**Hand-over after the customer visit: self-driving walk-behind scrubber**

The customer is a small specialist maker of cleaning machines who sells through dealers. Their supermarket and warehouse clients can't staff the night shift. They want a walk-behind floor scrubber that wets, scrubs and dries in one pass. It should run a taught route alone, yet a cleaner can take it by the handle at any time. They expect to sell 200 a year.

- Scrubbing path 530 mm, 50 L of clean water, and room for all of it to come back dirty.
- 4.5 km/h top speed; 24 V, to suit dealers' chargers; 2.3 hours at an average draw of 1,200 W.
- Goes straight through a 900 mm clear doorway. At most 1,800 mm long, for goods lifts, and 1,450 mm high, so that the cleaner sees over it.
- At most 250 kg dry and 300 kg with clean water, for tail lifts.
- Drives and stops on 6% ramps with clean water aboard, not scrubbing.
- A cleaner may push, pull or lean on the handle with 400 N.
- Stops for people and at stair edges. IEC 60335-2-72 and IEC 63327 apply.
- Wet floors, alkaline detergent, 5 to 40 °C.
- Takes the dealers' stock 530 mm disc brushes with three-lug centres, and 38 mm bore hose. Brush and squeegee come off without tools.

Money: parts and labour under €6,000 a machine, and no more than €100,000 for all tooling.

The maker cuts, bends, welds and machines metal in house, and has a printer and an assembly hall. Local suppliers cast, forge, extrude, stamp and plate metal, mould plastics and rubber by every usual method, and assemble electronics.

# The design

**Keeping the nose down**

The stock brush settles the front of the machine: one 530 mm disc covers the path. Two half-size discs would shorten the deck, but they need a second motor and spindle, and 1,800 mm leaves room for one large disc.

I put two driven wheels near the middle, the brush 387 mm ahead of their axle, a castor 250 mm behind it and the squeegee last. The wheels steer by their difference in speed. A single driven and steered wheel would need a steering axis and its own motor.

The danger is tipping forwards. With the deck raised, about 30 kg hangs ahead of the axle. The 70 kg of batteries therefore stand behind it, centred at 175 mm. I estimate the centre of mass with clean water at 69 mm behind the axle and 419 mm high. With the batteries over the axle it would move forward by 70 × 175 / 268 = 46 mm. The remaining 23 mm tips at a slope of 23/419 = 5.5%, less than the ramp asked for.

That also decides the battery. Two 12 V, 120 Ah lead batteries cost less than lithium, and their weight is useful here.

**Two tanks that share one body**

Clean water lies in the double wall of the body, a horseshoe open to the rear. Round the nose this wall is only 32 mm thick, so the water's centre lies close to the axle and the balance changes little as it empties. The body holds 65 L to the brim.

An injection mould for a body 1.3 m long would use up the tooling money alone. At 200 a year I choose rotomoulded HDPE, 6 mm thick. Pockets and through tubes must draw sideways, so there are two closed halves, welded together down the nose. A 25 mm hose lets one half fill from the other. Inserts sit in closed moulded bosses, so none pierces a wet wall. Rotomouldings shrink unevenly, so the chassis lugs have slots.

The recovery tank, also rotomoulded, nests over the batteries and takes 53 L before its float shuts the air off. The fan can pull 11 kPa, which over a floor of about 0.6 × 0.47 m is 3.1 kN, hence the ribs and the stepped sump. A separate aluminium cover closes this tank. The vacuum pulls the cover onto its seal, and the lid above carries only the navigation head.

**Driving**

On a 6% ramp, 268 kg needs 158 N, plus about 53 N of rolling resistance. Each wheel has a 250 W brushless gearmotor rated at 17 N m. On 200 mm wheels the pair gives 340 N, and 120 rpm gives 4.5 km/h.

Gearbox bearings shouldn't carry the machine, so I make one spindle and use it three times, for both wheels and the brush. Two 6204 bearings stand 38 mm apart, and the tyre's middle is 32 mm beyond the outer one. If someone refills without draining and then stops, the castor can lift, and each wheel carries up to half of 318 kg, or 1.56 kN. The outer bearing then sees 1.56 × 70/38 = 2.9 kN, and the 20 mm shaft 50 N m, or 64 MPa. The housings are turned aluminium and the shafts stainless.

The chassis is S235, laser cut, bent, welded and powder coated. The cross webs have ears that back the 6 mm cheeks to which the wheel spindles are bolted.

**Scrubbing and drying**

The deck's own weight, about 27 kg, presses the brush down, so there is no pressure control. With friction of 0.4 at a mean radius of 0.2 m the brush needs 21 N m; its 750 W gearmotor gives 30. At the 50 N m peak, the 5 × 25 mm key on the 16 mm stub sees 6.3 kN, or about 53 MPa in shear and 6,250 / (20 × 2) = 156 MPa on its flanks; plain stainless yields at about 205.

Four parallel links, 250 mm long, keep the deck level. A single arm would tilt the disc as the bristles wear. The links can sink 4° further, which allows 17 mm of wear. Lifting takes 30 kg × 9.81 × 0.25 m = 74 N m. The 1,000 N screw actuator works at a lever of about 100 mm, and raises the deck about 70 mm before it is fully drawn in. A slot at its pin lets the deck ride over bumps.

The shroud is vacuum-formed ABS, because a forming tool is cheap.

The squeegee is 750 mm wide, 110 mm wider than the brush on each side, to catch water in turns. It swings 35° each way round the castor's post. A 300 N actuator lifts it by a rope at 180 mm, giving 54 N m against about 28. Two hand knobs sit in open slots, so the bar pulls off backwards if it catches. Its plate and walls are stainless, since they stay wet. One turned acetal roller serves six places on deck and squeegee.

**Finding its way, and stopping**

The lidar needs a clear view all round, so it stands on a low head on the lid. The head's shell and foot are small enough for affordable injection moulds. Sonars look ahead, sideways and back, and two sensors outside on the nose's flanks watch the floor for edges. A safety edge runs round the front of the shroud.

A stop ramps the wheels down at 1.2 m/s². From 1.26 m/s that takes 1.05 s, and after 1.2 s the safety relay drops the contactor and the brakes close. Locking the brakes at once would pitch the machine onto its brush.

The handle is 28 × 1.5 mm stainless tube. At worst, 400 N acts square to the 351 mm between upper bolts and bar, at one corner; that leg then carries up to 140 N m, or 179 MPa, still under the yield point of about 205.

Drivers, fuses and controller board stand on a bulkhead behind the batteries, under a drip pan with its own drain. Leads run along the sides of the bay and pass through grommets. Loops remain at deck and lid, and the suction hose lies in a bight, so that it can follow the squeegee.

**Putting it together**

Wheel drives, castor and deck go onto the welded chassis, then electrics and batteries. The body comes down over them and slides back into place, followed by recovery tank, cover, lid with head, console, handle and rear panel. Squeegee and brush come last. The price of this nesting is that the recovery tank must come out before the batteries can.

**Check against the brief**

The model below still lacks the changes asked for here, to batteries, castor, squeegee, front support and wet aluminium parts; nothing goes to the customer before they are in.

- Path 530 mm and 50 L: met. Dirty water: met, 53 L by calculation.
- 4.5 km/h at 24 V: met.
- 2.3 hours: missed. 2,880 Wh / 1,200 W is 2.4 h, but lead batteries give only some 70 to 80% of their nominal capacity at that draw, which is under 2 h. It needs at least 2.3 × 1,200 / (24 × 0.7) = 164 Ah, and a longer bay. What cold, ageing and a limit on daily discharge add has to be worked out from the battery maker's data.
- 900 mm doorway: met straight on, 828 mm over the squeegee's rollers. A swung squeegee reaches further to one side.
- Length and height: met as drawn, about 1,620 and 1,304 mm; the length is open with larger batteries. Of the same width and height, and at 164 Ah, they add 2 × 175 × 44/120 = 128 mm, which leaves 52 for setting them further back. Whether that is enough, and whether such a size is sold, has to be checked.
- Mass: met as drawn, open with larger batteries. I budget 200 kg dry; adding up the pieces gives nearer 218, or 268 with water. Batteries of 164 Ah add 70 × 44/120 = 26 kg, which leaves 6 for the longer chassis and body and all other changes. They have to be added up first.
- 6% ramp: driving met. Stopping nose down is missed: slope and braking together ask for 0.06 + 0.12 = 0.18, and the balance gives 69/419 = 0.165. The castor lifts and the machine leans on its brush. With both tanks full this happens even on the level. The larger batteries must stand further back; how far has to be worked out with both tanks full.
- Handle, 400 N: missed. The tube holds, but its load passes on into the plastic flanks, which have to be tested, and leaning on the handle of an empty machine can take nearly all the load off its drive wheels. The castor must move back too, and the squeegee with it, until the brakes hold on a ramp even then. Pushing at 1.15 m against closed brakes gives 460 N m, and the balance only 268 × 9.81 × 0.069 = 181, so the machine pitches onto its brush even on the level. Batteries of 164 Ah, set back by all of the 52 mm left, add only 9.81 × (96 × 0.291 - 70 × 0.175) = 154, so a fixed support must go ahead of the axle too. With the castor turned forwards, leaning loads it with (181 + 400 × 0.92) / 0.214 = 2.6 kN. It is rated for 150 kg, or 1.5 kN, so a stronger one is needed.
- People: to be tested, most of all round the handle's corners, where no sonar looks straight. It slows to 0.3 m/s at 1.5 m and stops at 0.4 m. The lidar scans almost 1.3 m up, so low objects are left to sonars and camera. Without sonars at the tail nothing would watch for someone kneeling there, so two look back from the rear panel and two sideways from the flanks. Alone, the machine backs and makes tight turns at 0.3 m/s at most; its wheels then stop within 0.07 m. In a turn on the spot the handle's corners, 0.96 m from the axle's middle, swing 0.07 × 0.96 / 0.26 = 0.26 m meanwhile. The rear pair looks 25° down and stops it at 0.8 m, which leaves 0.61 + 0.8 × cos 25° - 0.94 = 0.39 m behind the handle. The side pair stops a tight turn at 0.35 m, which leaves 0.27 + 0.35 - 0.45 = 0.17 m beside the swung squeegee and 0.27 + 0.35 - 0.30 = 0.32 m beside the handle, more than either swings sideways. While a cleaner holds the paddle, all four stay out of it. Whether the hoses disturb them has to be tested too, before it runs alone.
- Stair edges: to be tested. At full speed the sensors must look 0.68 + 0.66 + 0.13 = 1.47 m ahead of the axle, to cover deck, stop and 0.1 s of reaction. Inside the nose its lower rim would block that view; at 45° they would see 0.77 m, and the deck would hang over the edge when the wheels stop. So they sit outside on its flanks, 0.40 m ahead of the axle and 0.40 m up, and at 20° they see 0.40 + 0.40 / tan 20° = 1.50 m. They stand 20 mm proud there, well within the squeegee's width. Routes near stairs are held to 0.6 m/s all the same, which needs only 0.68 + 0.15 + 0.06 = 0.89 m. Nothing watches for edges behind, so alone the machine backs only over floor that it has just crossed forwards. Whether a wet floor returns so flat a beam has to be tested.
- Standards and detergent: to be tested. Chipped powder coat on the wet steel parts and bare aluminium, which alkali attacks, are the weak spots; where detergent reaches them, spindle housings, brush hub and tank cover must become stainless or plastic.
- 5 to 40 °C: not shown. The drivers' heat and the recovery tank under full vacuum have to be tested at 40 °C.
- Hose and tool-free removal: met, by push-on hose, twist lock and hand knobs.
- Stock brushes: to be tested. Whether the lugs, drawn 136 mm across, fit the dealers' brushes has to be measured on one.
- Cost: not costed. Parts and labour must be added up against €6,000, and all tooling against €100,000, before release. Rotomoulding, the shared spindle, lead batteries and the single disc serve it.

design.py (build123d, millimetres) builds the pieces and their assembly, and ends with product, the parts list, where each made piece names the folder of its shop programs. Its other words: bodies: what moves as one, the first standing still; joins: how the copies of a body hold; joints: a tree, each at 0 in the pose drawn; stops: copies that meet at the end of a range; loops: pins that close a linkage; couples: gears, screws, belts and cables; rolls: how it runs on the floor; springs: their two ends; cables: drawn only; order: each copy with the way it comes from, and how far; show: about six seconds of the product at work; along: threaded on before the wire is fixed; slings: cloth or cord fast to two bodies; carries: the load of its use; yearly: how many are made in a year; spec: the ratings, loads, sizes and flows of such a product; drives: what moves each axis; tools: tool points with their payload. Part 1 of 5:

FILE: design.py
"""Autonomous walk-behind floor scrubber. The origin is on the floor under the drive axle, and the nose points to -x."""
import functools
import math

from build123d import *


UP = (Align.CENTER, Align.CENTER, Align.MIN)
DOWN = (Align.CENTER, Align.CENTER, Align.MAX)
SIDES = (-1, 1)  # left, right


def polar(start, length, angle):
    return start[0] + length * math.cos(math.radians(angle)), start[1] + length * math.sin(math.radians(angle))


# ---- Body: a closed, double-walled horseshoe, open to the rear; 50 L of solution stand three quarters up its sight tube, and it holds 65 L to the brim
# Its pockets and through tubes draw sideways, so it is moulded as two closed halves that are welded together down the nose
BODY_WALL = 6
BODY_HALF = 296
BODY_EDGE = 14
BAY_RIM, POCKET_R, POCKET_DRAFT = 8, 10, 3
POWDER_R, ROOT_R = 3.2, 2.5  # powder gathers in tight corners and at the roots of tubes and bosses, and rounds them inside
CHASSIS_Z = 220
NOSE_Z = 302
BROW_Z = 856
NOSE_AXIS, NOSE_CORNER = 150, 160  # the nose is turned about an upright axis and rounded into the flanks
NOSE_LINE = [(-625, 150), (-625, 335, 200), (-600, 495, 900), (-560, 675, 100), (-596, 812, 200), (-596, 1120)]  # x, z, blend
SEAM_X, SEAM_Z, SEAM_SLOPE = -452, 892, 3.6  # the lid's seat starts here and rises to the rear
HORN_FOOT_X, HORN_TOP, TAIL_TOP, TAIL_KNEE, TAIL_FOOT = 350, (432, 1066), (702, 987), (540, 640), (494, CHASSIS_Z)
# Each scoop steps the flank in and runs out to the rear (x, z, blend)
SCOOPS = [[(560, 1230), (-280, 748, 260), (-388, 590, 110), (-40, 10), (1100, 10), (1100, 1230)],
          [(565, 1200), (565, 950, 60), (190, 795, 1000), (-125, 520, 115), (-55, 375, 110), (1050, 253), (1050, 1200)]]
SCOOP_DEPTH, SCOOP_SLOPE, SCOOP_BLEND = 12, 15, 70
FLUTE_X, FLUTE_Z, FLUTE_R, FLUTE_SLOPE = 60, 418, 110, 0.6  # a shallow flute that deepens to the rear
WAIST_HALF = BODY_HALF - SCOOP_DEPTH
TAIL_HALF = WAIST_HALF - SCOOP_DEPTH
BAY_HALF, BAY_FRONT = 200, -410  # room for batteries and electrics
NOSE_T, CAVE_HALF = 32, 248  # round the deck the double wall is thin, which keeps the solution's weight over the axle
CAVE = [(-700, 100), (-125, 100), (-125, 575, 40), (-375, 575, 30), (-375, 855, 30), (-440, 855, 40), (-470, 820, 40), (-700, 820)]
LEDGE_Z, SEAT_X, SEAT_HALF = 620, (-335, 280), 240  # the pocket that the recovery tank sits in; its ends keep the tank in place
WELL_HALF, WELL_X, WELL_Z = 230, 322, 640  # room for lid and console
FILL, FILL_D = (-528, -70), 56
SONARS = [(-188, 495, WAIST_HALF), (80, 495, TAIL_HALF)]  # x, z, flank
NOSE_SONAR = (140, 420)  # y, z
TAIL_SIDE, TAIL_BACK = (450, 700), [(side * 180, 820) for side in SIDES]  # sonars at the tail: x, z in the flanks; y, z in the rear panel
CLIFF_AT, CLIFF_TILT, CLIFF, CLIFF_HOLES, CLIFF_LEAD = (-400, 400), 20, (62, 24, 14), 36, 74  # outside on the flanks; the lead goes in so far behind the middle
EYE_BOSS_D = 30
PORT_D, PORT_STEM, PORT_FLANGE = 22, 16, 1.5  # every sensor and tank fitting sits in the same rubber bushing
SLEEVE_D, SLEEVE_WALL, TUBE_PLAY = 14, 2.5, 0.3  # steel sleeves in the moulded tubes take the bolts' preload
CORNER_BOLT = (389, 279)
HINGE, HINGE_BORE = (468, 1026), 12.5  # its moulded tubes are drilled out
SIGHT_ENDS = [(464, 472), (514, 772)]
SIGHT_D, GRAB = 12, 0.08
FLANK_Y = 240  # the middle of each flank's underside
BODY_BOLT, BODY_LUG = (-85, 258), (50, 56)  # x, z; the lug's length and height
CROSSOVER, CROSSOVER_D, LOW_SWITCH = (-60, 302), 32, (445, 262)  # a 25 mm hose lets the right half fill with the left; float switch for an empty tank
BREATHER = (752, 230)  # in the lid's seat, along the seam and across
OUTLET_X, PIPE_Z = 345, 190
CONES = [(88, side * 246) for side in SIDES]  # along the seam and across
CONE_STEM, CONE_D = 12, 16
INSERTS, INSERT_ROOM = {6: (10, 13), 8: (12, 19)}, 1  # heat-set brass inserts by thread: diameter under the knurl, length; each goes into a closed boss, a little deeper than it is long

# ---- Lid, measured along the seam and up from it
LID_WALL, LID_GAP, LID_EDGE = 6, 3, 8
LID_INNER_R, LID_BOSS_R = 2.2, 5.5  # inside, as the powder rounds its edge and the tips of its bosses
LID_TOP = 152
LID_ROWS = [(-20, -26, 283, 997), (0, -10, 283, 997), (24, 22, 282, 997), (49, 58, 279, 992), (73, 94, 272, 977), (97, 133, 259, 946), (117, 172, 240, 908),
            (133, 218, 210, 872), (144, 262, 174, 836), (150, 298, 138, 802), (LID_TOP, 322, 110, 775)]  # height, front, half width, rear
LID_PLAN = (150, 70, 3)  # length of the round nose and tail, and how full they are
TONGUE_HALF, TONGUE_R = WELL_HALF - 3, 30
LID_OPEN = 70
HINGE_NUT = (13, 19, 1.5, 19)  # rivet nut in each side of the tongue: body, flange, the flange's thickness, length
HEAD_SCREWS = [(x, side * 30) for x in (352, 442) for side in SIDES]
HEAD_LEAD_X, LID_LEAD_Y, LEAD_HOLE = 412, -70, 18  # where the head's cable enters and leaves the lid
STAY_Y, STAY_X, STAY_Z = -30, 769, 600  # gas spring: across, along the seam, foot on the bulkhead
STRAP_Y, STRAP_Z, STRAP_LOW, STRAP_W, STRAP_T = 50, 902, 835, 25, 1.5  # check strap, taut when the lid is open

# ---- Handle
HANDLE_D, HANDLE_WALL, HANDLE_R = 28, 1.5, 60
HANDLE_FOOT, HANDLE_RISE, HANDLE_LEG, HANDLE_REACH, HANDLE_ARM = (592, 818), 70, 222, 27, 282
HANDLE_HOLES = (50, 135)
CORE_D, CORE_L = 24.6, 155  # a bar in each leg keeps the bolts from crushing the tube
SADDLE_T = 3
HANDLE_Y = TAIL_HALF + SADDLE_T + HANDLE_D / 2
GRIP_D, GRIP_LENGTH, POD_D, POD_L = 34, 180, 42, 64  # a grip each side of the drive control
HANDLE_LEAD, HANDLE_LEAD_D = 45, 8  # the control's lead runs in the tube and leaves it so far behind the bend

# ---- Head
HEAD_AT, HEAD_WALL, DRAFT = (-118, 0, 1088), 3, 1
HEAD_ROWS = [(-12, -145, 106, 145), (14, -144, 106, 143), (40, -143, 106, 140), (66, -141, 106, 137), (92, -136, 106, 133), (116, -127, 105, 130), (136, -110, 102, 124),
             (151, -91, 94, 113), (161, -72, 81, 97), (166, -58, 66, 80), (167, -50, 56, 70)]  # height, front, half width, rear
HEAD_PLAN = (85, 26, 2.5)
LIDAR_X, LIDAR_Z, LIDAR_D, LIDAR_H, LIDAR_PITCH = -24, 171, 102, 45, 56
APERTURE, CAMERA_Z, HEAD_HALF = (-58, 85), 49, 107
VENT, VENT_T = (6, 122, 4, 132), 1.5  # front, rear, bottom, top
HEAD_SEAM, HEAD_RIM = (1.5, 0.6), (18, 0.6)  # the groove ahead of the vent panels: width, depth; the band round the front: height, step
VENT_SLOTS, VENT_PITCH, VENT_SLOT = 8, 10.5, (4, 92)
VENT_MIDDLE = (73, 76)
VENT_SCREWS = [(20, 121), (20, 28), (70, 13)]
FOOT_T, FOOT_TRAY = 4, (256, 176, 56)  # length, width and corner radius under the rim
FOOT_SCREW_HOLE = 8  # wide for M6, under large washers: the inserts' places vary with the rotomoulded lid's shrinkage
COMPUTER_X, COMPUTER_HOLES = -45, (116, 96)

# ---- Chassis
PLATE, HEAVY = 4, 6
FLOOR_X, FLOOR_HALF, UNDER_Z = (-140, 390), 268, CHASSIS_Z - PLATE
RAIL_Y, RAIL_Z = 180, 178  # outer face, lower edge
RAIL_IN = RAIL_Y - HEAVY
WEB_X, WEB_Z, WEB_TOE, TOE_HALF, WEB_EAR = 52, 161, 90, 80, (160, 80)  # the webs' ears run down the cheeks, past the axle
BEAM_X, BEAM_Z = (205, 330), 186
TOWER_X, TOWER_HALF, TOWER_TOP = -90, 100, 465
BRACE_X, BRACE_HALF, BRACE_TOP = -8, 92, 380  # the tower's brace bridges the front axle web, and is the batteries' front stop
MOTOR_LEADS = [(-30, side * 135) for side in SIDES]
WATER_Y, WATER_Z, WATER_X, WAY_D = 150, 198, 95, 22  # the solution hose's way through rail and webs

# ---- Spindle, the same for both wheels and the brush; keys carry the torque, and z runs out from the face that it is bolted to
WHEEL_D, WHEEL_W, RIM_D = 200, 50, 168
AXLE_Z = WHEEL_D / 2
BEARING_D, BEARING_BORE, BEARING_W, BEARING_Z, BEARING_SPAN = 47, 20, 14, 2, 38  # 6204-2RS
SEAL_D, SEAL_BORE, SEAL_W = 40, 25, 7
SEAL_Z = BEARING_Z + BEARING_SPAN + BEARING_W
HOUSING_FLANGE, HOUSING_FLANGE_T, HOUSING_D, HOUSING_H, HOUSING_PCD = 88, 8, 58, SEAL_Z + 11, 72
HUB_Z, HUB_L, WASHER_T = HOUSING_H + 3, 30, 4
TYRE_Z = HUB_Z - 14
STUB_D, STUB_Z, COLLAR_D = 16, -32, 26
HUB_KEY, STUB_KEY = (6, 25, HUB_Z + 14.5), (5, 25, -17.5)  # DIN 6885 A: width, length, middle
SHAFT_END, SHAFT_TAP, HUB_KEYWAY = HUB_Z + HUB_L - 1, 20, BEARING_BORE / 2 + 2.8

# ---- Brush deck; heights are from the floor, x from the brush's axis, but LINK_X from the origin
BRUSH_X, BRUSH_D, TUFTS = -387, 530, 108
DECK_Z, DECK_D = 155, 400
DECK_TOP = DECK_Z + HEAVY
SHROUD = [(287, 37), (283, 104, 16), (192, 133, 8), (188, DECK_Z, 8)]  # radius, height, blend
SHROUD_WALL, SHROUD_HOLE, SHROUD_PCD = 3.7, 100, 300
EDGE_Z, EDGE_T, EDGE_ARC = (42, 67), 5, 130  # safety edge round the shroud's front, the first thing that meets a foot
LINK, LINK_DROP, LINK_W, LINK_BAR, BAR_D = 250, 8, 32, 140, 20
LINK_WEAR = 4  # degrees that the links sink further as the bristles wear
LINK_X, LINK_ZS = -120, (270, 370)
PIVOT_GAP = 3  # a bush's flange and 1.1 of side play
LINK_Y = TOWER_HALF + PIVOT_GAP
PIN_D, PIN_L, BUSH_D = 12, 12, 14
DECK_PINS = [polar((LINK_X, z), LINK, 180 + LINK_DROP) for z in LINK_ZS]
LIFT_EYE_Z, LUG_SLOT, LUG_RISE = 435, (24, 42), 54
GUARD_X, GUARD_Y, GUARD_D, GUARD_H = 26, 268, 52, 19.5
FRONT_ROLLER, FRONT_D, FRONT_H = (-209, 0), 84, 29
CARRIER_KNOB, CARRIER_PIVOT = (-164, -62), (-150, 62)
NOZZLE = (92, 55)
HUB_D, HUB_PCD, LUG_DISC, LUG_D, LUG_ARC, LUG_TURN = 80, 58, 98, 136, 30, 36  # three-lug twist lock

# ---- Castor and squeegee; the squeegee's sizes are for its working place on the floor
CASTOR_X, CASTOR_H, CASTOR_D, CASTOR_TRAIL = 250, 108, 80, 36
CASTOR_PLATE, CASTOR_HOLES, FLANGE_T = (100, 85), (80, 60), 8
POST_Z, POST_D, POST_COLLAR, POST_SPIGOT, POST_PCD = CASTOR_H + FLANGE_T, 50, 170, 40, 30
YOKE_X, YOKE_Z, YOKE_LOW = (-72, 95), WEB_Z, 117
SWING, SWING_BUSH, SWING_PCD, STOP_R, STOP_D = 35, 64, 77, 55, 16
STOP_Z = YOKE_Z - 2  # lower end of the swing stop
SPRING_X = (78, CASTOR_X - 62)
ARM_AT, ARM_LIFT, ARM_SINK = (200, 0, 133), 28, 3  # it sinks further into a dip
ARM_WEB, KNOBS = (366, 406), [(456, side * 70) for side in SIDES]
ROPE_X = 380
ROLL_X, ROLL_Z, ROLL, ROLL_GUIDE, ROLL_TOP = ARM_WEB[1] + FLANGE_T + 2, 76, 2, (80, 96), 112  # the bar rocks on its middle pivot, and two more run in slots
CARRIER_X, CARRIER_HALF, TONGUE_X = 482, 140, 439
SUPPORT_X, LIE_OVER = 441, 3  # two wheels carry the bar once the blades have sunk so far
BAR_Z, BAR_WALL, BAR_LOW, BAR_HALF = 54, 4, 22, 375  # width
REAR_R, REAR_X, FRONT_R, FRONT_X = 1150, 528, 2700, 486  # the rear face of each wall: radius, x in the middle
REAR_BLADE, FRONT_BLADE, BLADE_H, BAND_T, BAND_Z = 4, 3, 49, 3, (24, 48)
BAND_SCREWS, BAND_SCREW_Z, NOTCHES = (-330, -220, -110, 0, 110, 220, 330), 36, (-275, -165, -55, 55, 165, 275)
HOSE_D, HOSE_BORE, SPIGOT_X = 44, 38, 505.5
TIP_ROLLERS = [(440, side * 388) for side in SIDES]
FENDER_D, FENDER_R = 8, 16
FENDER_Y = LINK_Y + HEAVY + FENDER_D / 2
FENDER = [(28, FENDER_Y, -7), (60, FENDER_Y, -14), (225, 358, -103)]  # from the arm's pivot

# ---- Recovery tank, batteries, electrics
TANK_X, TANK_HALF, TANK_WALL, TANK_EDGE, TANK_DROP = (-330, 270), SEAT_HALF - 5, 6, 9, 12
TANK_MOUTH, TANK_MOUTH_X, GASKET_W, GASKET_T = (335, 380, 50), 515, 12, 8.5
FLOOR_RIBS, FLOOR_RIB = (-240, -140), (36, 370, 36)  # across the floor, and short of the sides, where the water runs by: x; width, length, height
TOP_RIB_X, TOP_RIB = 300, (36, 40)  # across the top, ahead of the mouth: along the seam; width, depth
SIDE_RIBS, SIDE_RIB = (-80, 80), (40, 20)  # upright grooves in both sides: x; width, depth
SUMP_X, SUMP_HALF, SUMP_Z = 120, 150, 570
COVER_X, COVER_T, COVER_SKIRT, COVER_PRESS = (316, 725), 3, 22, 2.2  # the cover rides on the tank, so the vacuum draws it onto its seal and leaves the lid alone
VACUUM_X, VACUUM_PCD, VACUUM_GAP, VACUUM_SEAL_T = -5, 184, 15, 12
STANDPIPE_D, STANDPIPE_WALL, STANDPIPE_TOP = 50, 4, 872
STANDPIPE_L = STANDPIPE_TOP - LEDGE_Z + 5
CAGE_SCREW, SPIGOT_GROOVE = 10, (-30, -27, 35)  # below the standpipe's top; groove for an O-ring 35 x 2: from, to, diameter
INLET, DRAIN, LEVEL_SWITCH = (-130, 880), (75, SUMP_Z + 33), (140, 822)  # y, z in the rear wall
BASKET, BASKET_T, BASKET_EYE = (124, 110, 55), 1, 68
BATTERY, BATTERY_XS, TRAY_T = (175, 330, 220), (86, 264), 2.6  # the tray is drawn down from 3.5 mm sheet
POSTS, POST_COVERS = [(x, side * 130) for side in SIDES[::-1] for x in BATTERY_XS], (26, 40)  # the link's two, minus, plus; height of a cover, and of the fuse on plus
CLAMP_X, CLAMP_Y, CLAMP_T = sum(BATTERY_XS) / 2, 189, 2.5
BATTERY_TOP = CHASSIS_Z + TRAY_T + BATTERY[2]
BULKHEAD_X, BULKHEAD_T, BULKHEAD_TOP, BULKHEAD_HALF = 365, PLATE, 920, BAY_HALF - 1  # rear face
FORK_T, FORK_GAP, FORK_DEPTH, FORK_H, FORK_L, FORK_BEVEL, FORK_HOLES = 2, 21, 40, 30, 46, 20, 28
HOIST_Z, HOIST_SHUT, LIFT_SHUT = 610, 255, 155  # squeegee actuator's top eye; both actuators pin to pin, drawn in
HOIST_TRAVEL, LIFT_TRAVEL = 150, 40
MODULES = {"traction": ((-128, 500), (105, 150, 40)), "tools": ((132, 500), (105, 150, 40)), "contactor": ((-155, 650), (46, 80, 62)), "fuse": ((-98, 655), (32, 100, 30)),
           "converter": ((-25, 700), (74, 90, 30)), "relay": ((155, 670), (45, 110, 70)), "blade fuses": ((-135, 765), (64, 90, 35))}  # y, z; width, height, depth
BOARD_AT, BOARD, BOARD_HOLES, STANDOFF_H = (90, 810), (160, 110, 1.6), [(x, y) for x in (-75, 0, 75) for y in (-50, 50)], 10
BOARD_PLUGS = {"power": (-58, -46), "deck": (-38, -46), "squeegee": (-19, -46), "valve": (14, -46), "12 V": (29, -46), "relay": (45, -46), "level": (61, -46),
               "sonar 1": (-60, 46), "sonar 2": (-45, 46), "sonar 3": (-30, 46), "sonar 4": (-15, 46), "head": (17, 46), "screen": (40, 46), "key": (-68, -18), "can": (68, 28),
               "nose": (66, 12), "tail": (66, -12), "empty": (60, 46)}
GROMMETS, GROMMET_D = [(-48, 490), (-48, 545), (-48, 810)], 38
CONSOLE_AT, CONSOLE_SLOPE, CONSOLE_L, CONSOLE_T, CONSOLE_HALF = (520, 0, 1017), 16.3, 160, 2, WELL_HALF - 1
SCREEN_X, SCREEN_CUT, KEY_AT, START_AT, STOP_AT, BUTTON_HOLE = 66, (92, 142), (42, -175), (95, -175), (92, 160), 22.5
PANEL_T, PANEL_SCREWS_X, PANEL_SCREWS_Y, CLINCH_D = 1.5, 149, (-150, 0, 150), 5.4
PANEL_KNEE, PANEL_FOOT, PANEL_TOE = (528, 640), (503, 405), 372
SUCTION_OUT, DRAIN_OUT, CHARGE_SOCKET, ISOLATOR, RELEASE = (-100, 712), (DRAIN[0], DRAIN[1] + 4), (-150, 520), (-150, 450), (150, 520)  # y, z in the rear panel
CONSOLE_LEAD, CONSOLE_LEAD_D = (118, 206), 12
PAN_T, PAN_HALF, PAN_LIP, PAN_TAB = 1.5, CONSOLE_HALF - 4, 18, 18  # the drip pan roofs the electrics from the bulkhead to the console
PAN_SCREWS, PAN_DRAIN, PAN_LEAD = [(10, side * 120) for side in SIDES], (470, -30), (100, -55)  # on the console; x, y in the floor; across, and down the rear wall
HOSE_HOLE, FOOT_WAYS = HOSE_D + 12, [(x, y, PANEL_FOOT[1] + PANEL_T) for x, y in ((BULKHEAD_X + 27, 150), (480, PAN_DRAIN[1]))]  # for the leads, and for the pan's drain
CLIP_X, CLIP_Z = 692, 790


def facing(point, way, x_dir=None):
    """The place at point whose z axis points that way."""
    return Plane(origin=point, z_dir=way, x_dir=x_dir).location


def flank(spot, y):
    """The place at (x, z) and y whose z axis points out to that side."""
    return facing((spot[0], y, spot[1]), (0, math.copysign(1, y), 0), (1, 0, 0))


def outline(corners):
    """A face through corners (x, y) or (x, y, radius)."""
    face = Face(Wire.make_polygon([c[:2] for c in corners]))
    for c in corners:
        if len(c) > 2:
            face = face.fillet_2d(c[2], [face.vertices().sort_by_distance((c[0], c[1], 0))[0]])
    return face if face.normal_at().Z > 0 else -face


def inset(corners, wall):
    """The corners (x, y, radius) of an anticlockwise outline, moved in by wall."""
    moved = []
    for a, b, c in zip(corners[-1:] + corners[:-1], corners, corners[1:] + corners[:1]):
        u, v = (Vector(*b[:2]) - Vector(*a[:2])).normalized(), (Vector(*c[:2]) - Vector(*b[:2])).normalized()
        p = Vector(*b[:2]) + Vector(-u.Y - v.Y, u.X + v.X) * (wall / (1 + u.dot(v)))
        moved.append((p.X, p.Y, *(r - wall * math.copysign(1, u.cross(v).Z) for r in b[2:])))
    return moved


def strip(line, thickness, radius):
    """The section of a bent sheet that lies on the left of line."""
    turns = [(b[0] - a[0]) * (c[1] - b[1]) - (b[1] - a[1]) * (c[0] - b[0]) for a, b, c in zip(line, line[1:], line[2:])]
    near = [line[0], *((*p, radius + thickness * (turn > 0)) for p, turn in zip(line[1:], turns)), line[-1]]
    ends = [(2 * a[0] - b[0], 2 * a[1] - b[1]) for a, b in ((line[0], line[1]), (line[-1], line[-2]))]
    return outline(near + inset([ends[0], *near, ends[1]], thickness)[-2:0:-1])


def bent_path(corners, radius):
    """The centre line of a rod, tube or hose that is bent at each corner."""
    points, edges = [Vector(c) for c in corners], []
    at = points[0]
    for a, b, c in zip(points, points[1:], points[2:]):
        u, v = (b - a).normalized(), (c - b).normalized()
        reach = radius * math.tan(math.radians(u.get_angle(v)) / 2)
        edges += [Edge.make_line(at, b - u * reach), Edge.make_tangent_arc(b - u * reach, u, at := b + v * reach)]
    return Wire(edges + [Edge.make_line(at, points[-1])])


def skin(rows, wall):
    """A smooth solid through rows of points that run round it clockwise, from the bottom up; with wall, the room inside it."""
    wires = []
    for k, row in enumerate(rows):
        below, above = rows[max(k - 1, 0)], rows[min(k + 1, len(rows) - 1)]
        points = [p + (row[(i + 1) % len(row)] - row[i - 1]).cross(above[i] - below[i]).normalized() * wall for i, p in enumerate(row)]
        if k in (0, len(rows) - 1):
            points = [Vector(p.X, p.Y, row[0].Z - (wall if k else 0)) for p in points]
        wires.append(Wire([Edge.make_spline(points, periodic=True, parameters=list(range(len(points) + 1)))]))
    return Solid.make_loft(wires)


def contours(table, nose, tail, full):
    """Rows for skin(): level outlines with a round nose and tail, from (height, front, half width, rear)."""
    quarter = [(c * (reach := (c ** full + s ** full) ** (-1 / full)), s * reach) for c, s in (polar((0, 0), 1, turn) for turn in range(0, 90, 10))]
    rows = []
    for height, front, half_width, rear in table:
        start, end = front + nose, rear - tail
        half = [(start - nose * c, half_width * s) for c, s in quarter]
        half += [(start + (end - start) * (1 - math.cos(math.pi * k / 12)) / 2, half_width) for k in (0, *range(2, 11), 12)]
        half += [(end + tail * c, half_width * s) for c, s in quarter[::-1]]
        rows.append([Vector(x, y, height) for x, y in half] + [Vector(x, -y, height) for x, y in half[-2:0:-1]])
    return rows


def knitted(outer, inner, place, d, wall):
    """A hollow moulding, knitted from its outer skin, its inner skin and the bore of a first hole through a flat wall."""
    bore = place * Solid.make_cylinder(d / 2, wall, Plane((0, 0, -wall)))
    faces = list(bore.faces().filter_by(GeomType.CYLINDER))
    for form, z in ((outer, 0), (inner, -wall)):
        mouth = place * Face(Wire.make_circle(d / 2, Plane((0, 0, z))))
        flat = min(form.faces().filter_by(GeomType.PLANE), key=lambda f: f.distance_to(mouth.center()))
        faces += [f for f in form.faces() if f != flat] + flat.cut(mouth).faces()
    return Solid(Shell(faces))


def sharp_edges(part, least=20, most=180):
    """The edges where the surface turns by so many degrees."""
    faces = {}
    for face in part.faces():
        for edge in face.edges():
            faces.setdefault(edge, []).append(face)
    return [e for e, pair in faces.items() if len(pair) == 2 and least < pair[0].normal_at(e @ 0.5).get_angle(pair[1].normal_at(e @ 0.5)) <= most]


def seam_z(x):
    return SEAM_Z + (x - SEAM_X) * math.tan(math.radians(SEAM_SLOPE))


def within(frame, x, z):
    """Where (x, z) of the machine lies in a frame that is tipped about y."""
    p = (frame.inverse() * Pos(x, 0, z)).position
    return p.X, p.Z


def spot(frame, x=0, y=0, z=0):
    return (frame * Pos(x, y, z)).position


def grid(width, height):
    return [(a * width / 2, b * height / 2) for a in SIDES for b in SIDES]


def ring(diameter, count, start=0):
    return [polar((0, 0), diameter / 2, start + 360 * k / count) for k in range(count)]


def across(place):
    return place[0], 0, place[1]


def on_nose(y, z):
    """The place on the nose's lower slope."""
    (x0, z0, _), (x1, z1, _) = NOSE_LINE[1:3]
    lean = (x1 - x0) / (z1 - z0)
    radius = NOSE_AXIS - x0 - lean * (z - z0)
    return Pos(NOSE_AXIS, 0, 0) * Rot(0, 0, -math.degrees(math.asin(y / radius))) * facing((-radius, 0, z), (-1, 0, lean))


def on_bulkhead(y, z):
    return facing((BULKHEAD_X, y, z), (1, 0, 0), (0, 1, 0))


def module_holes(name):
    width, height, _ = MODULES[name][1]
    return grid(width - 25, height - 12) if width > 100 else [(0, side * (height / 2 - 6)) for side in SIDES]


def on_panel(y, z):
    """The place on the rear panel's outer face at that height."""
    a, b = (PANEL_KNEE, PANEL_TOP) if z > PANEL_KNEE[1] else (PANEL_FOOT, PANEL_KNEE)
    return facing((a[0] + (b[0] - a[0]) * (z - a[1]) / (b[1] - a[1]), y, z), (b[1] - a[1], 0, a[0] - b[0]), (0, 1, 0))


def on_wall(radius, middle, along, out, z):
    """The place on a squeegee wall, so far along its arc and so far out from its rear face; z points to the rear."""
    turn = math.degrees(along / radius)
    return Pos(middle - radius, 0, z) * Rot(0, 0, turn) * facing((radius + out, 0, 0), (1, 0, 0), (0, 1, 0))


# ---------------------------------------------------------------- frames that the pieces stand in
FLIP = Rot(180, 0, 0)
SEAM = Location((SEAM_X, 0, SEAM_Z), (0, -SEAM_SLOPE, 0))
HEAD = Pos(HEAD_AT)
CONSOLE = Location(CONSOLE_AT, (0, CONSOLE_SLOPE, 0))
PANEL_TOP = tuple(spot(CONSOLE, CONSOLE_L + 8, 0, PANEL_T))[::2]
DECK = Pos(BRUSH_X, 0, 0)
SPINDLES = [facing((0, side * RAIL_Y, AXLE_Z), (0, side, 0), (-side, 0, 0)) for side in SIDES] + [DECK * Pos(0, 0, DECK_Z) * FLIP]
LINKS = [Location((LINK_X, 0, z), (0, 180 - LINK_DROP, 0)) * FLIP for z in LINK_ZS]  # x runs along the link to the deck
ARM = Location(ARM_AT, (0, -ARM_LIFT, 0))
SQUEEGEE = ARM * Pos(-Vector(ARM_AT))
HANDLE_BOLTS = [polar(HANDLE_FOOT, s, HANDLE_RISE) for s in HANDLE_HOLES]
HANDLE_BEND = polar(HANDLE_FOOT, HANDLE_LEG, HANDLE_RISE)
HANDLE_TIP = polar(HANDLE_BEND, HANDLE_ARM, HANDLE_REACH)
HANDLE_CORNERS = [(x, side * HANDLE_Y, z) for side in SIDES for x, z in (HANDLE_FOOT, HANDLE_BEND, HANDLE_TIP)[::-side]]
HANDLE_DOWN = tuple((Vector(HANDLE_CORNERS[0]) - Vector(HANDLE_CORNERS[1])).normalized())
POD = facing(across(HANDLE_TIP), across(polar((0, 0), 1, HANDLE_REACH + 90)), (0, 1, 0))  # x runs along the crossbar, and y forward
POD_SCREWS = [POD * Pos(0, side * (HANDLE_D / 2 + 4), -7) * FLIP for side in SIDES]
HANDLE_EXIT = flank(polar(HANDLE_BEND, HANDLE_LEAD, HANDLE_REACH), HANDLE_Y) * FLIP * Pos(0, 0, HANDLE_D / 2)
HANDLE_WAYS = [(place, HANDLE_LEAD_D, 6) for place in (POD * Pos(0, 0, HANDLE_D / 2), HANDLE_EXIT)]
ROLL_PINS = [facing((ROLL_X, y, z), (-1, 0, 0)) for y, z in ((0, ROLL_Z), *((side * ROLL_GUIDE[0], ROLL_GUIDE[1]) for side in SIDES))]
SUPPORTS = [flank((SUPPORT_X, GUARD_D / 2 + LIE_OVER), side * CARRIER_HALF) for side in SIDES]
PAN_PORT = CONSOLE * facing((-PAN_T, *PAN_LEAD), (-1, 0, 0))
LOWER_BAR = polar((LINK_X, LINK_ZS[0]), LINK_BAR, 180 + LINK_DROP)
LIFT_PIN = polar(LOWER_BAR, LUG_SLOT[1], LUG_RISE)
FORKS = [facing((TOWER_X - PLATE, 0, LIFT_EYE_Z), (-1, 0, 0), (0, 0, 1)),  # deck actuator
         facing((BULKHEAD_X, 0, HOIST_Z), (1, 0, 0), (0, 0, 1)),  # squeegee actuator
         facing((BULKHEAD_X - BULKHEAD_T, STAY_Y, STAY_Z), (-1, 0, 0), (0, 0, 1)),  # gas spring's foot
         SEAM * Pos(STAY_X, STAY_Y, LID_GAP) * FLIP]  # gas spring's head
EYES = [spot(fork, z=FORK_H) for fork in FORKS]
LIFT_WAY = Vector(LIFT_PIN[0], 0, LIFT_PIN[1]) - EYES[0]
LIFT = facing(EYES[0], LIFT_WAY, Vector(0, 1, 0).cross(LIFT_WAY))
HOIST = facing(EYES[1], (0, 0, -1), (-1, 0, 0))
STAY_WAY = EYES[3] - EYES[2]
STAY = facing(EYES[2], STAY_WAY, Vector(0, 1, 0).cross(STAY_WAY))
HINGE_AXIS = Axis((HINGE[0], 0, HINGE[1]), (0, 1, 0))
STAY_STROKE = (Vector(Vertex(EYES[3]).rotate(HINGE_AXIS, LID_OPEN)) - EYES[2]).length - STAY_WAY.length + 4  # 4 mm stay in hand
STRAP_ENDS = [SEAM * Pos(STAY_X, STRAP_Y, LID_GAP) * FLIP, facing((BULKHEAD_X - BULKHEAD_T, STRAP_Y, STRAP_Z), (-1, 0, 0))]
SIGHT_WAY = Vector(SIGHT_ENDS[1][0] - SIGHT_ENDS[0][0], 0, SIGHT_ENDS[1][1] - SIGHT_ENDS[0][1])
SIGHT_ELBOWS = [facing((x, -TAIL_HALF, z), (0, -1, 0), SIGHT_WAY * way) for (x, z), way in zip(SIGHT_ENDS, (1, -1))]
OUTLETS = [Pos(OUTLET_X, side * FLANK_Y, CHASSIS_Z) * FLIP for side in SIDES]
SONAR_PLACES = [flank((x, z), side * half) for x, z, half in SONARS for side in SIDES] + [on_nose(side * NOSE_SONAR[0], NOSE_SONAR[1]) for side in SIDES]
TAIL_SONARS = [flank(TAIL_SIDE, side * TAIL_HALF) for side in SIDES] + [on_panel(*place) for place in TAIL_BACK]
CLIFFS = [facing((CLIFF_AT[0], side * BODY_HALF, CLIFF_AT[1]), (0, side, 0), across(polar((0, 0), -1, CLIFF_TILT))) for side in SIDES]  # x is the line of sight
CLIFF_SCREWS = [cliff * Pos(side * CLIFF_HOLES / 2, 0) for cliff in CLIFFS for side in SIDES]
BODY_BOLTS, CROSSOVERS = ([flank(place, side * BAY_HALF) * FLIP for side in SIDES] for place in (BODY_BOLT, CROSSOVER))
LOW_PORT = flank(LOW_SWITCH, BAY_HALF) * FLIP
HEAD_EYES = [flank(APERTURE, side * (HEAD_HALF - 1.5)) for side in SIDES] + [facing((-143.5, 0, CAMERA_Z), (-1, 0, 0))]
VENT_BOLTS = [Pos(0, side * HEAD_HALF, 0) * Rot(side * DRAFT, 0, 0) * Pos(0, -side, 0) * flank(screw, side) for screw in VENT_SCREWS for side in SIDES]
SOLE = HEAD.inverse() * SEAM * Pos(0, 0, LID_TOP)
MODULE_SCREWS = [(y + a, z + b) for name, ((y, z), _) in MODULES.items() for a, b in module_holes(name)]
BOARD_POSTS = [(BOARD_AT[0] + a, BOARD_AT[1] + b) for a, b in BOARD_HOLES]
TOE_SCREWS = [(side * 120, PANEL_TOE + 11) for side in SIDES]
CLIP_SCREWS = [(DRAIN[0] + side * 30, CLIP_Z + 11) for side in SIDES]
VALVE_X = OUTLET_X - 150  # where the solenoid valve's inlet is
VALVE_SCREWS = [(VALVE_X - 25, FLANK_Y + side * 22) for side in SIDES]
VACUUM = Location((VACUUM_X, 0, LEDGE_Z), (0, 0, 90))  # its exhaust points forward
VACUUM_MOUNTS = [VACUUM * Pos(x, y) * FLIP for x, y in ring(VACUUM_PCD, 3)]
SILENCER = VACUUM * facing((30, 75, -52), (0, 1, 0))

# Holes that are drilled in the mouldings: place (z points out), diameter, depth
BODY_HOLES = [[(CROSSOVERS[k], CROSSOVER_D, 20), (OUTLETS[k], PORT_D, 18), (SEAM * Pos(CONES[k]), CONE_STEM, 16), (SEAM * Pos(BREATHER[0], side * BREATHER[1]), 4, 12),
               (flank(HINGE, side * WAIST_HALF), HINGE_BORE, 58), *own]
              for k, side, own in ((0, -1, [(Pos(*FILL, BROW_Z), FILL_D, 8), *[(place, PORT_D, 18) for place in SIGHT_ELBOWS]]), (1, 1, [(LOW_PORT, PORT_D, 18)]))]
# Tubes that are moulded through both walls of the right half: place, diameter, length
BODY_TUBES = [*[(place, PORT_D, 90) for place in (*SONAR_PLACES[1::2], TAIL_SONARS[1])], (CLIFFS[1] * Pos(-CLIFF_LEAD, 0), LEAD_HOLE, 90), (flank(HINGE, WAIST_HALF), PIN_D + TUBE_PLAY, 90),
              *[(flank(bolt, WAIST_HALF), SLEEVE_D + TUBE_PLAY, 90) for bolt in (CORNER_BOLT, *HANDLE_BOLTS)]]
HORN_FOOT, HORN_TIP, LID_AXIS = within(SEAM, HORN_FOOT_X - 5, seam_z(HORN_FOOT_X)), within(SEAM, HORN_TOP[0] - 5, HORN_TOP[1]), within(SEAM, *HINGE)
CHIN = [(HORN_FOOT[0] + 25, LID_GAP), (LID_AXIS[0] + TONGUE_R, LID_AXIS[1] - TONGUE_R - 10)]  # the lid's underside rises to the hinge
LID_INSERTS = [Pos(x, y, LID_TOP) for x, y in HEAD_SCREWS] + [Pos(STAY_X + side * FORK_HOLES / 2, STAY_Y, LID_GAP) * FLIP for side in SIDES]
LID_INSERTS += [SEAM.inverse() * STRAP_ENDS[0]]
LID_PIVOTS = [flank(LID_AXIS, side * TONGUE_HALF) for side in SIDES]
LID_EXIT = facing(((CHIN[0][0] + CHIN[1][0]) / 2, LID_LEAD_Y, (CHIN[0][1] + CHIN[1][1]) / 2), (CHIN[1][1] - CHIN[0][1], 0, CHIN[0][0] - CHIN[1][0]))
LID_HOLES = [(Pos(HEAD_LEAD_X, 0, LID_TOP), LEAD_HOLE, 12), (LID_EXIT, LEAD_HOLE, 16), *[(Pos(x, y, LID_GAP) * FLIP, CONE_D + 0.5, 8) for x, y in CONES],
             *[(place, HINGE_NUT[0], 8) for place in LID_PIVOTS]]
SHELL_HOLES = [(place, 4.3, 8) for place in VENT_BOLTS]
FOOT_HOLES = [*[(place, 5, 11) for place in VENT_BOLTS[2:]], *[(SOLE * Pos(x, y) * FLIP, FOOT_SCREW_HOLE, 8) for x, y in HEAD_SCREWS], (SOLE * Pos(HEAD_LEAD_X, 0, -12) * FLIP, LEAD_HOLE, 24)]
TANK_PORTS = [facing((TANK_X[1], y, z), (1, 0, 0), (0, 1, 0)) for y, z in (INLET, DRAIN, LEVEL_SWITCH)]
TANK_HOLES = [(TANK_PORTS[0], HOSE_BORE, 20), (TANK_PORTS[1], HOSE_BORE, 20), (TANK_PORTS[2], PORT_D, 18), (VACUUM * FLIP, STANDPIPE_D, 24)]


def drills(holes):
    """The room that each hole takes, from a little above its face."""
    return [place * Solid.make_cylinder(d / 2, depth + 4, Plane((0, 0, -depth))) for place, d, depth in holes]


def insert_seats(places, thread, wall, tip=None):
    """The blind pocket that a loose pin in the mould leaves for each insert; with wall, the closed boss that the plastic forms over it."""
    d, length = INSERTS[thread]
    with BuildPart() as seat:
        with Locations((0, 0, 2)):
            Cylinder(d / 2 + wall, length + INSERT_ROOM + wall + 2, align=DOWN)
        if wall:
            fillet(seat.edges().group_by(Axis.Z)[0], tip or wall)
    return [place * seat.part for place in places]


# ---------------------------------------------------------------- body and lid
def body_side():
    """The side outline (x, z, blend): under the nose, along the chassis, up the tail, over the horn and along the lid's seat."""
    return [(-700, NOSE_Z), (-290, NOSE_Z, 70), (-195, CHASSIS_Z, 60), (*TAIL_FOOT, 70), (*TAIL_KNEE, 600), (*TAIL_TOP, 18), (*HORN_TOP, 18),
            (HORN_FOOT_X, seam_z(HORN_FOOT_X), 12), (SEAM_X + 8, seam_z(SEAM_X + 8), 22), (SEAM_X - 22, BROW_Z, 14), (-700, BROW_Z)]


def flute(radius):
    with BuildPart() as cutter:
        with BuildSketch(Plane.XZ):
            Circle(radius)
            Rectangle(2 * radius, 600, align=(Align.CENTER, Align.MIN))
            split(bisect_by=Plane.YZ)
        revolve(axis=Axis.Z)
    return cutter.part


def nose_form(depth, half):
    """What lies so deep under the nose's skin, out to that half width."""
    with BuildPart() as nose:
        with BuildSketch(Plane.XZ):
            turned_round = [(2 * NOSE_AXIS - x, *rest) for x, *rest in NOSE_LINE]
            add(outline(inset([(NOSE_AXIS - depth, NOSE_LINE[0][1]), *turned_round, (NOSE_AXIS - depth, NOSE_LINE[-1][1])], depth)))
        revolve(axis=Axis((NOSE_AXIS, 0, 0), (0, 0, 1)))
        Box(1500, 2 * half, 2400, mode=Mode.INTERSECT)
        fillet([e for e in sharp_edges(nose.part) if e.center().X < 0 and e.bounding_box().size.Z > 1], NOSE_CORNER - depth)
    return nose.part


def body_rooms(wall):
    """What the inner half of the mould forms: the bay, the cave round the deck, the recovery tank's seat and the well."""
    with BuildPart() as bay:
        with BuildSketch():
            add(outline(inset([(BAY_FRONT, -50), (800, -50), (800, BAY_HALF), (BAY_FRONT, BAY_HALF, 25)], -wall)))
        extrude(amount=1200)
    with BuildPart() as cave:
        add(nose_form(NOSE_T - wall, CAVE_HALF + wall))
        with BuildSketch(Plane.XZ.offset(50)):
            add(outline(inset(CAVE, -wall)))
        extrude(amount=-400, mode=Mode.INTERSECT)
        fillet([e for e in sharp_edges(cave.part) if e.center().Y > 0 and e.center().Z > 200], POCKET_R + wall)
    rooms = [bay.part, cave.part]
    for front, rear, low, half in ((*SEAT_X, LEDGE_Z, SEAT_HALF), (WELL_X, 800, WELL_Z, WELL_HALF)):
        with BuildPart() as pocket:
            with BuildSketch(Plane.XY.offset(low - wall)):
                draft = half * math.tan(math.radians(POCKET_DRAFT))
                add(outline(inset([(front - draft, 0), (rear + draft, 0), (rear, half), (front, half)], -wall)))
            extrude(amount=600)
            fillet([e for e in pocket.edges().group_by(Axis.Z)[0] if e.length < half + 20], 12 + wall)
            fillet([e for e in pocket.edges().group_by(Axis.Y)[-1] if e.center().Z < low + 500], BAY_RIM + wall)
        rooms.append(pocket.part)
    return rooms


@functools.cache
def body_form(wall=0):
    """The body's right half as the mould forms it; with wall, the room for the solution."""
    with BuildPart() as body:
        add(nose_form(wall, BODY_HALF - wall))
        for k, scoop in enumerate(SCOOPS):
            level = BODY_HALF - wall - k * SCOOP_DEPTH
            with BuildSketch(Plane.XZ.offset(-level)):
                add(outline(inset(scoop, -wall * math.tan(math.radians(SCOOP_SLOPE / 2)))))
            extrude(amount=SCOOP_DEPTH, taper=90 - SCOOP_SLOPE, mode=Mode.SUBTRACT)
            for y, blend in ((level, SCOOP_BLEND - wall), (level - SCOOP_DEPTH, SCOOP_BLEND + wall)):
                fillet([e for e in sharp_edges(body.part, 10, 20) if abs(e.center().Y - y) < 0.01], blend)
        with BuildSketch(Plane.XZ.offset(-wall)):
            add(outline(inset(body_side(), wall)))
        extrude(amount=-BODY_HALF - 20, mode=Mode.INTERSECT)
        fillet([e for e in sharp_edges(body.part) if e.center().Y > wall + 1], BODY_EDGE - wall)
        with Locations(facing((FLUTE_X, TAIL_HALF + FLUTE_R + 0.1, FLUTE_Z), (*polar((0, 0), 1, -FLUTE_SLOPE), 0), (0, 0, 1))):
            add(flute(FLUTE_R + wall), mode=Mode.SUBTRACT)
        for room in body_rooms(wall):
            add(room, mode=Mode.SUBTRACT)
        fillet([e for e in sharp_edges(body.part) if e.center().Y < CAVE_HALF + wall + 1], max(BAY_RIM - wall, POWDER_R))
        pins = drills([(place, d + 2 * wall, length) for place, d, length in BODY_TUBES]) + insert_seats(BODY_BOLTS[1:], 8, wall) + insert_seats(CLIFF_SCREWS[2:], 6, wall)
        add(pins, mode=Mode.SUBTRACT)
        if wall:
            fillet([e for e in sharp_edges(body.part) if any(pin.distance_to(e @ 0.5) < 0.01 for pin in pins)], ROOT_R)
    return body.part


def half_form(side, wall=0):
    return body_form(wall) if side > 0 else body_form(wall).mirror(Plane.XZ)


def make_body_half(side):
    holes = BODY_HOLES[side > 0]
    with BuildPart() as body:
        add(knitted(half_form(side), half_form(side, BODY_WALL), *holes[0][:2], BODY_WALL))
        add(drills(holes[1:]), mode=Mode.SUBTRACT)
    return body.part


def make_left_body():
    return make_body_half(-1)


def make_right_body():
    return make_body_half(1)


@functools.cache
def lid_form(wall=0):
    """The lid in the frame of the seam; with wall, the hollow in it."""
    lean = (HORN_TIP[0] - HORN_FOOT[0]) / (HORN_TIP[1] - HORN_FOOT[1])
    with BuildPart() as lid:
        add(skin(contours(LID_ROWS, *LID_PLAN), wall))
        with BuildSketch(Plane.XZ):
            add(outline(inset([(-60, LID_GAP), (*CHIN[0], 20), (*CHIN[1], 24), (CHIN[1][0], 220), (-60, 220)], wall)))
        extrude(amount=320, both=True, mode=Mode.INTERSECT)
        with BuildSketch(Plane((HORN_FOOT[0], 0, 0), (1, 0, -lean), (lean, 0, 1))):  # the body's horns stand here
            add(outline(inset([(0, TONGUE_HALF, 8), (300, TONGUE_HALF), (300, 340), (0, 340)], -wall)))
            mirror(about=Plane.YZ.rotated((0, 0, 90)))
        extrude(amount=300, both=True, mode=Mode.SUBTRACT)
        fillet(sharp_edges(lid.part), LID_INNER_R if wall else LID_EDGE)
        add(insert_seats(LID_INSERTS, 6, wall, LID_BOSS_R), mode=Mode.SUBTRACT)
        if wall:
            fillet(sharp_edges(lid.part), ROOT_R)
    return lid.part


def make_lid():
    with BuildPart() as lid:
        add(knitted(lid_form(), lid_form(LID_WALL), *LID_HOLES[0][:2], LID_WALL))
        add(drills(LID_HOLES[1:]), mode=Mode.SUBTRACT)
    return lid.part


@functools.cache
def tank_form(wall=0):
    """The recovery tank as moulded: 53 L up to its float. Ribs and sump stiffen it against the vacuum. With wall, its room."""
    (front, rear), (rib_width, rib_depth) = TANK_X, TOP_RIB
    rib = [tuple(spot(SEAM, TOP_RIB_X + side * (rib_width / 2 + draft), 0, -TANK_DROP - drop))[::2] for side, draft, drop in ((1, 4, 0), (1, 0, rib_depth), (-1, 0, rib_depth), (-1, 4, 0))]
    top = [(x, seam_z(x) - TANK_DROP / math.cos(math.radians(SEAM_SLOPE))) for x in TANK_X]
    with BuildPart() as tank:
        with BuildSketch(Plane.XZ):
            add(outline(inset([(front, SUMP_Z), (rear, SUMP_Z), (*top[1], TANK_EDGE + 1), *[(*corner, TANK_EDGE + 1) for corner in rib], (*top[0], TANK_EDGE + 1)], wall)))
        extrude(amount=TANK_HALF - wall, both=True)
        with BuildPart(mode=Mode.SUBTRACT) as below:  # all round the sump
            with BuildSketch(Plane.XY.offset(LEDGE_Z + wall)):
                add(outline(inset([(-400, -300), (300, -300), (300, -SUMP_HALF), (SUMP_X, -SUMP_HALF, 40), (SUMP_X, SUMP_HALF, 40), (300, SUMP_HALF), (300, 300), (-400, 300)], -wall)))
            extrude(amount=-100)
            fillet([e for e in below.edges().group_by(Axis.Z)[-1] if 0 < e.center().X and abs(e.center().Y) < SUMP_HALF + 1], TANK_EDGE + wall)
        width, length, height = FLOOR_RIB
        with BuildPart(mode=Mode.SUBTRACT) as ribs:
            with BuildSketch(Plane.XY.offset(LEDGE_Z + height + wall)):
                with Locations(*[(x, 0) for x in FLOOR_RIBS]):
                    SlotOverall(length + 2 * wall, width + 2 * wall, rotation=90)
            extrude(amount=-60)
            fillet(ribs.edges().group_by(Axis.Z)[-1], TANK_EDGE + wall)
        with BuildSketch(Plane.XY.offset(SUMP_Z)):
            with Locations(*[(x, side * TANK_HALF) for x in SIDE_RIBS for side in SIDES]):
                RectangleRounded(SIDE_RIB[0] + 2 * wall, 2 * (SIDE_RIB[1] + wall), TANK_EDGE + wall)
        extrude(amount=400, mode=Mode.SUBTRACT)
        fillet(sharp_edges(tank.part), TANK_EDGE - wall)
        add(insert_seats(VACUUM_MOUNTS, 6, wall), mode=Mode.SUBTRACT)
    return tank.part


def make_recovery_tank():
    with BuildPart() as tank:
        add(knitted(tank_form(), tank_form(TANK_WALL), *TANK_HOLES[0][:2], TANK_WALL))
        with BuildSketch(Plane(SEAM)):
            with Locations((TANK_MOUTH_X, 0)):
                RectangleRounded(*TANK_MOUTH)
        extrude(amount=-TANK_DROP - 2 * TANK_WALL, mode=Mode.SUBTRACT)
        add(drills(TANK_HOLES[1:]), mode=Mode.SUBTRACT)
    return tank.part


def make_tank_cover():
    """One flange drops into the tank's top rib and one behind its rear wall; z = 0 lies on the seal."""
    with BuildPart() as cover:
        with BuildSketch(Plane.XZ):
            add(strip([(COVER_X[0], -COVER_SKIRT), (COVER_X[0], 0), (COVER_X[1], 0), (COVER_X[1], -COVER_SKIRT)], COVER_T, COVER_T))
        extrude(amount=TANK_HALF - 7, both=True)
    return cover.part

def make_handle():
    with BuildPart() as handle:
        path = bent_path(HANDLE_CORNERS, HANDLE_R)
        with BuildSketch(Plane(path @ 0, z_dir=path % 0)):
            Circle(HANDLE_D / 2)
            Circle(HANDLE_D / 2 - HANDLE_WALL, mode=Mode.SUBTRACT)
        sweep(path=path)
        with Locations(*[flank(bolt, side * HANDLE_Y) for bolt in HANDLE_BOLTS for side in SIDES]):
            Cylinder(4.25, HANDLE_D + 2, mode=Mode.SUBTRACT)
        add(drills(HANDLE_WAYS), mode=Mode.SUBTRACT)
    return handle.part


# ---------------------------------------------------------------- head
@functools.cache
def head_form(wall=0):
    rows = [(z, front, half - z * math.tan(math.radians(DRAFT)), rear) for z, front, half, rear in HEAD_ROWS]
    return skin(contours(rows, *HEAD_PLAN), wall)


@functools.cache
def shell_form(wall=0):
    """The head with the flats for its vent panels and the lidar's collar; with wall, the core that hollows it."""
    front, rear, _, top = VENT
    with BuildPart() as form:
        add(head_form(wall))
        with BuildSketch():
            with Locations(((front + rear) / 2, 0)):
                Rectangle(rear - front + 4 - 2 * wall, 2 * (HEAD_HALF - wall))
        extrude(amount=top + 1 - wall, taper=DRAFT)
        with BuildSketch(Plane.XY.offset(LIDAR_Z - wall)):
            with Locations((LIDAR_X, 0)):
                Circle(LIDAR_D / 2 + 1 - wall)
        extrude(amount=-40, taper=-DRAFT)
        split(bisect_by=Plane.XY)
    return form.part


def shell_moulding():
    with BuildPart() as shell:
        add(shell_form())
        with Locations(*HEAD_EYES):
            Cone(EYE_BOSS_D / 2 + 1, EYE_BOSS_D / 2, 10, align=DOWN)
        with BuildPart(mode=Mode.SUBTRACT):  # the seam runs up each side to the lidar's collar
            with Locations(*[(VENT[0] - 4, side * (LIDAR_D / 2 + 40), 0) for side in SIDES]):
                Box(HEAD_SEAM[0], 80, 400)
            add(head_form(HEAD_SEAM[1]), mode=Mode.SUBTRACT)
        with BuildPart():
            with Locations((VENT[0] - 6, 0, 0)):
                Box(200, 300, HEAD_RIM[0], align=(Align.MAX, Align.CENTER, Align.MIN))
            add(head_form(-HEAD_RIM[1]), mode=Mode.INTERSECT)
        add(shell_form(HEAD_WALL), mode=Mode.SUBTRACT)
        with Locations(*HEAD_EYES):
            Cylinder(PORT_D / 2, 24, mode=Mode.SUBTRACT)
        with Locations(*[flank(VENT_MIDDLE, side * HEAD_HALF) for side in SIDES]):
            Box(VENT_SLOTS * VENT_PITCH - 2, VENT_SLOT[1] + 2, 30, mode=Mode.SUBTRACT)
        with Locations((LIDAR_X, 0, LIDAR_Z)):
            Cylinder(LEAD_HOLE / 2, 10, mode=Mode.SUBTRACT)
            with GridLocations(LIDAR_PITCH, LIDAR_PITCH, 2, 2):
                Cylinder(2.25, 10, mode=Mode.SUBTRACT)
    return shell.part


def make_head_shell():
    with BuildPart() as shell:
        add(shell_moulding())
        add(drills(SHELL_HOLES), mode=Mode.SUBTRACT)
    return shell.part


def make_vent_panel():
    front, rear, bottom, top = VENT
    with BuildPart() as panel:
        with BuildSketch():
            with Locations(((front + rear) / 2, (bottom + top) / 2)):
                RectangleRounded(rear - front, top - bottom, 4)
            with Locations(VENT_MIDDLE), GridLocations(VENT_PITCH, 1, VENT_SLOTS, 1):
                SlotOverall(*VENT_SLOT[::-1], rotation=90, mode=Mode.SUBTRACT)
            with Locations(*VENT_SCREWS):
                Circle(2.15, mode=Mode.SUBTRACT)
        extrude(amount=VENT_T)
    return panel.part


def foot_tray(wall=0):
    """The dish that reaches from the head's rim down to the lid; with wall, its hollow."""
    length, width, corner = FOOT_TRAY
    grown = FOOT_T - wall * math.sqrt(2)
    with BuildPart() as tray:
        with BuildSketch():
            with Locations((-5, 0)):
                RectangleRounded(length + 2 * grown, width + 2 * grown, corner + grown)
        extrude(amount=-40, taper=45)
        split(bisect_by=Plane(SOLE).offset(wall))
    return tray.part


def foot_moulding():
    with BuildPart() as foot:
        add(head_form())
        Box(400, 300, FOOT_T, align=DOWN, mode=Mode.INTERSECT)
        add(foot_tray())
        add(foot_tray(FOOT_T), mode=Mode.SUBTRACT)
        with BuildSketch():  # upstands that the shell is screwed to
            with Locations((46, 0)), GridLocations(1, 2 * (HEAD_HALF - HEAD_WALL - 2.6), 1, 2):
                Rectangle(68, 5)
        extrude(amount=36, taper=DRAFT)
        with Locations((COMPUTER_X, 0, 2)), GridLocations(*COMPUTER_HOLES, 2, 2):
            add(turned([(1.4, 0), (1, -36), (4, -36), (3.5, 0)]))
        split(bisect_by=Plane(SOLE))
    return foot.part


def make_head_foot():
    with BuildPart() as foot:
        add(foot_moulding())
        add(drills(FOOT_HOLES), mode=Mode.SUBTRACT)
    return foot.part


# ---------------------------------------------------------------- turned pieces: profiles are (radius, z)
def bush_profile(outside, bore, start, end, edge=0.5):
    r, b = outside / 2, bore / 2
    return [(b + edge, start), (r - edge, start), (r, start + edge), (r, end - edge), (r - edge, end), (b + edge, end), (b, end - edge), (b, start + edge)]


def turned(profile, holes=(), hole_d=0, depth=None, top=0):
    """A profile revolved about z, with a ring of holes that go down from top."""
    with BuildPart() as piece:
        with BuildSketch(Plane.XZ):
            Polygon(*profile, align=None)
        revolve(axis=Axis.Z)
        if holes:
            with Locations(*[(x, y, top) for x, y in holes]):
                Hole(hole_d / 2, depth)
    return piece.part


HOUSING = [(BEARING_D / 2 + 0.8, 0), (HOUSING_FLANGE / 2 - 0.5, 0), (HOUSING_FLANGE / 2, 0.5), (HOUSING_FLANGE / 2, HOUSING_FLANGE_T - 0.5), (HOUSING_FLANGE / 2 - 0.5, HOUSING_FLANGE_T),
           (HOUSING_D / 2, HOUSING_FLANGE_T), (HOUSING_D / 2, HOUSING_H - 1), (HOUSING_D / 2 - 1, HOUSING_H), (14, HOUSING_H), (14, SEAL_Z + SEAL_W + 1),
           (SEAL_D / 2, SEAL_Z + SEAL_W + 1), (SEAL_D / 2, SEAL_Z + 0.6), (SEAL_D / 2 + 0.6, SEAL_Z), (BEARING_D / 2, SEAL_Z), (BEARING_D / 2, 0.8)]
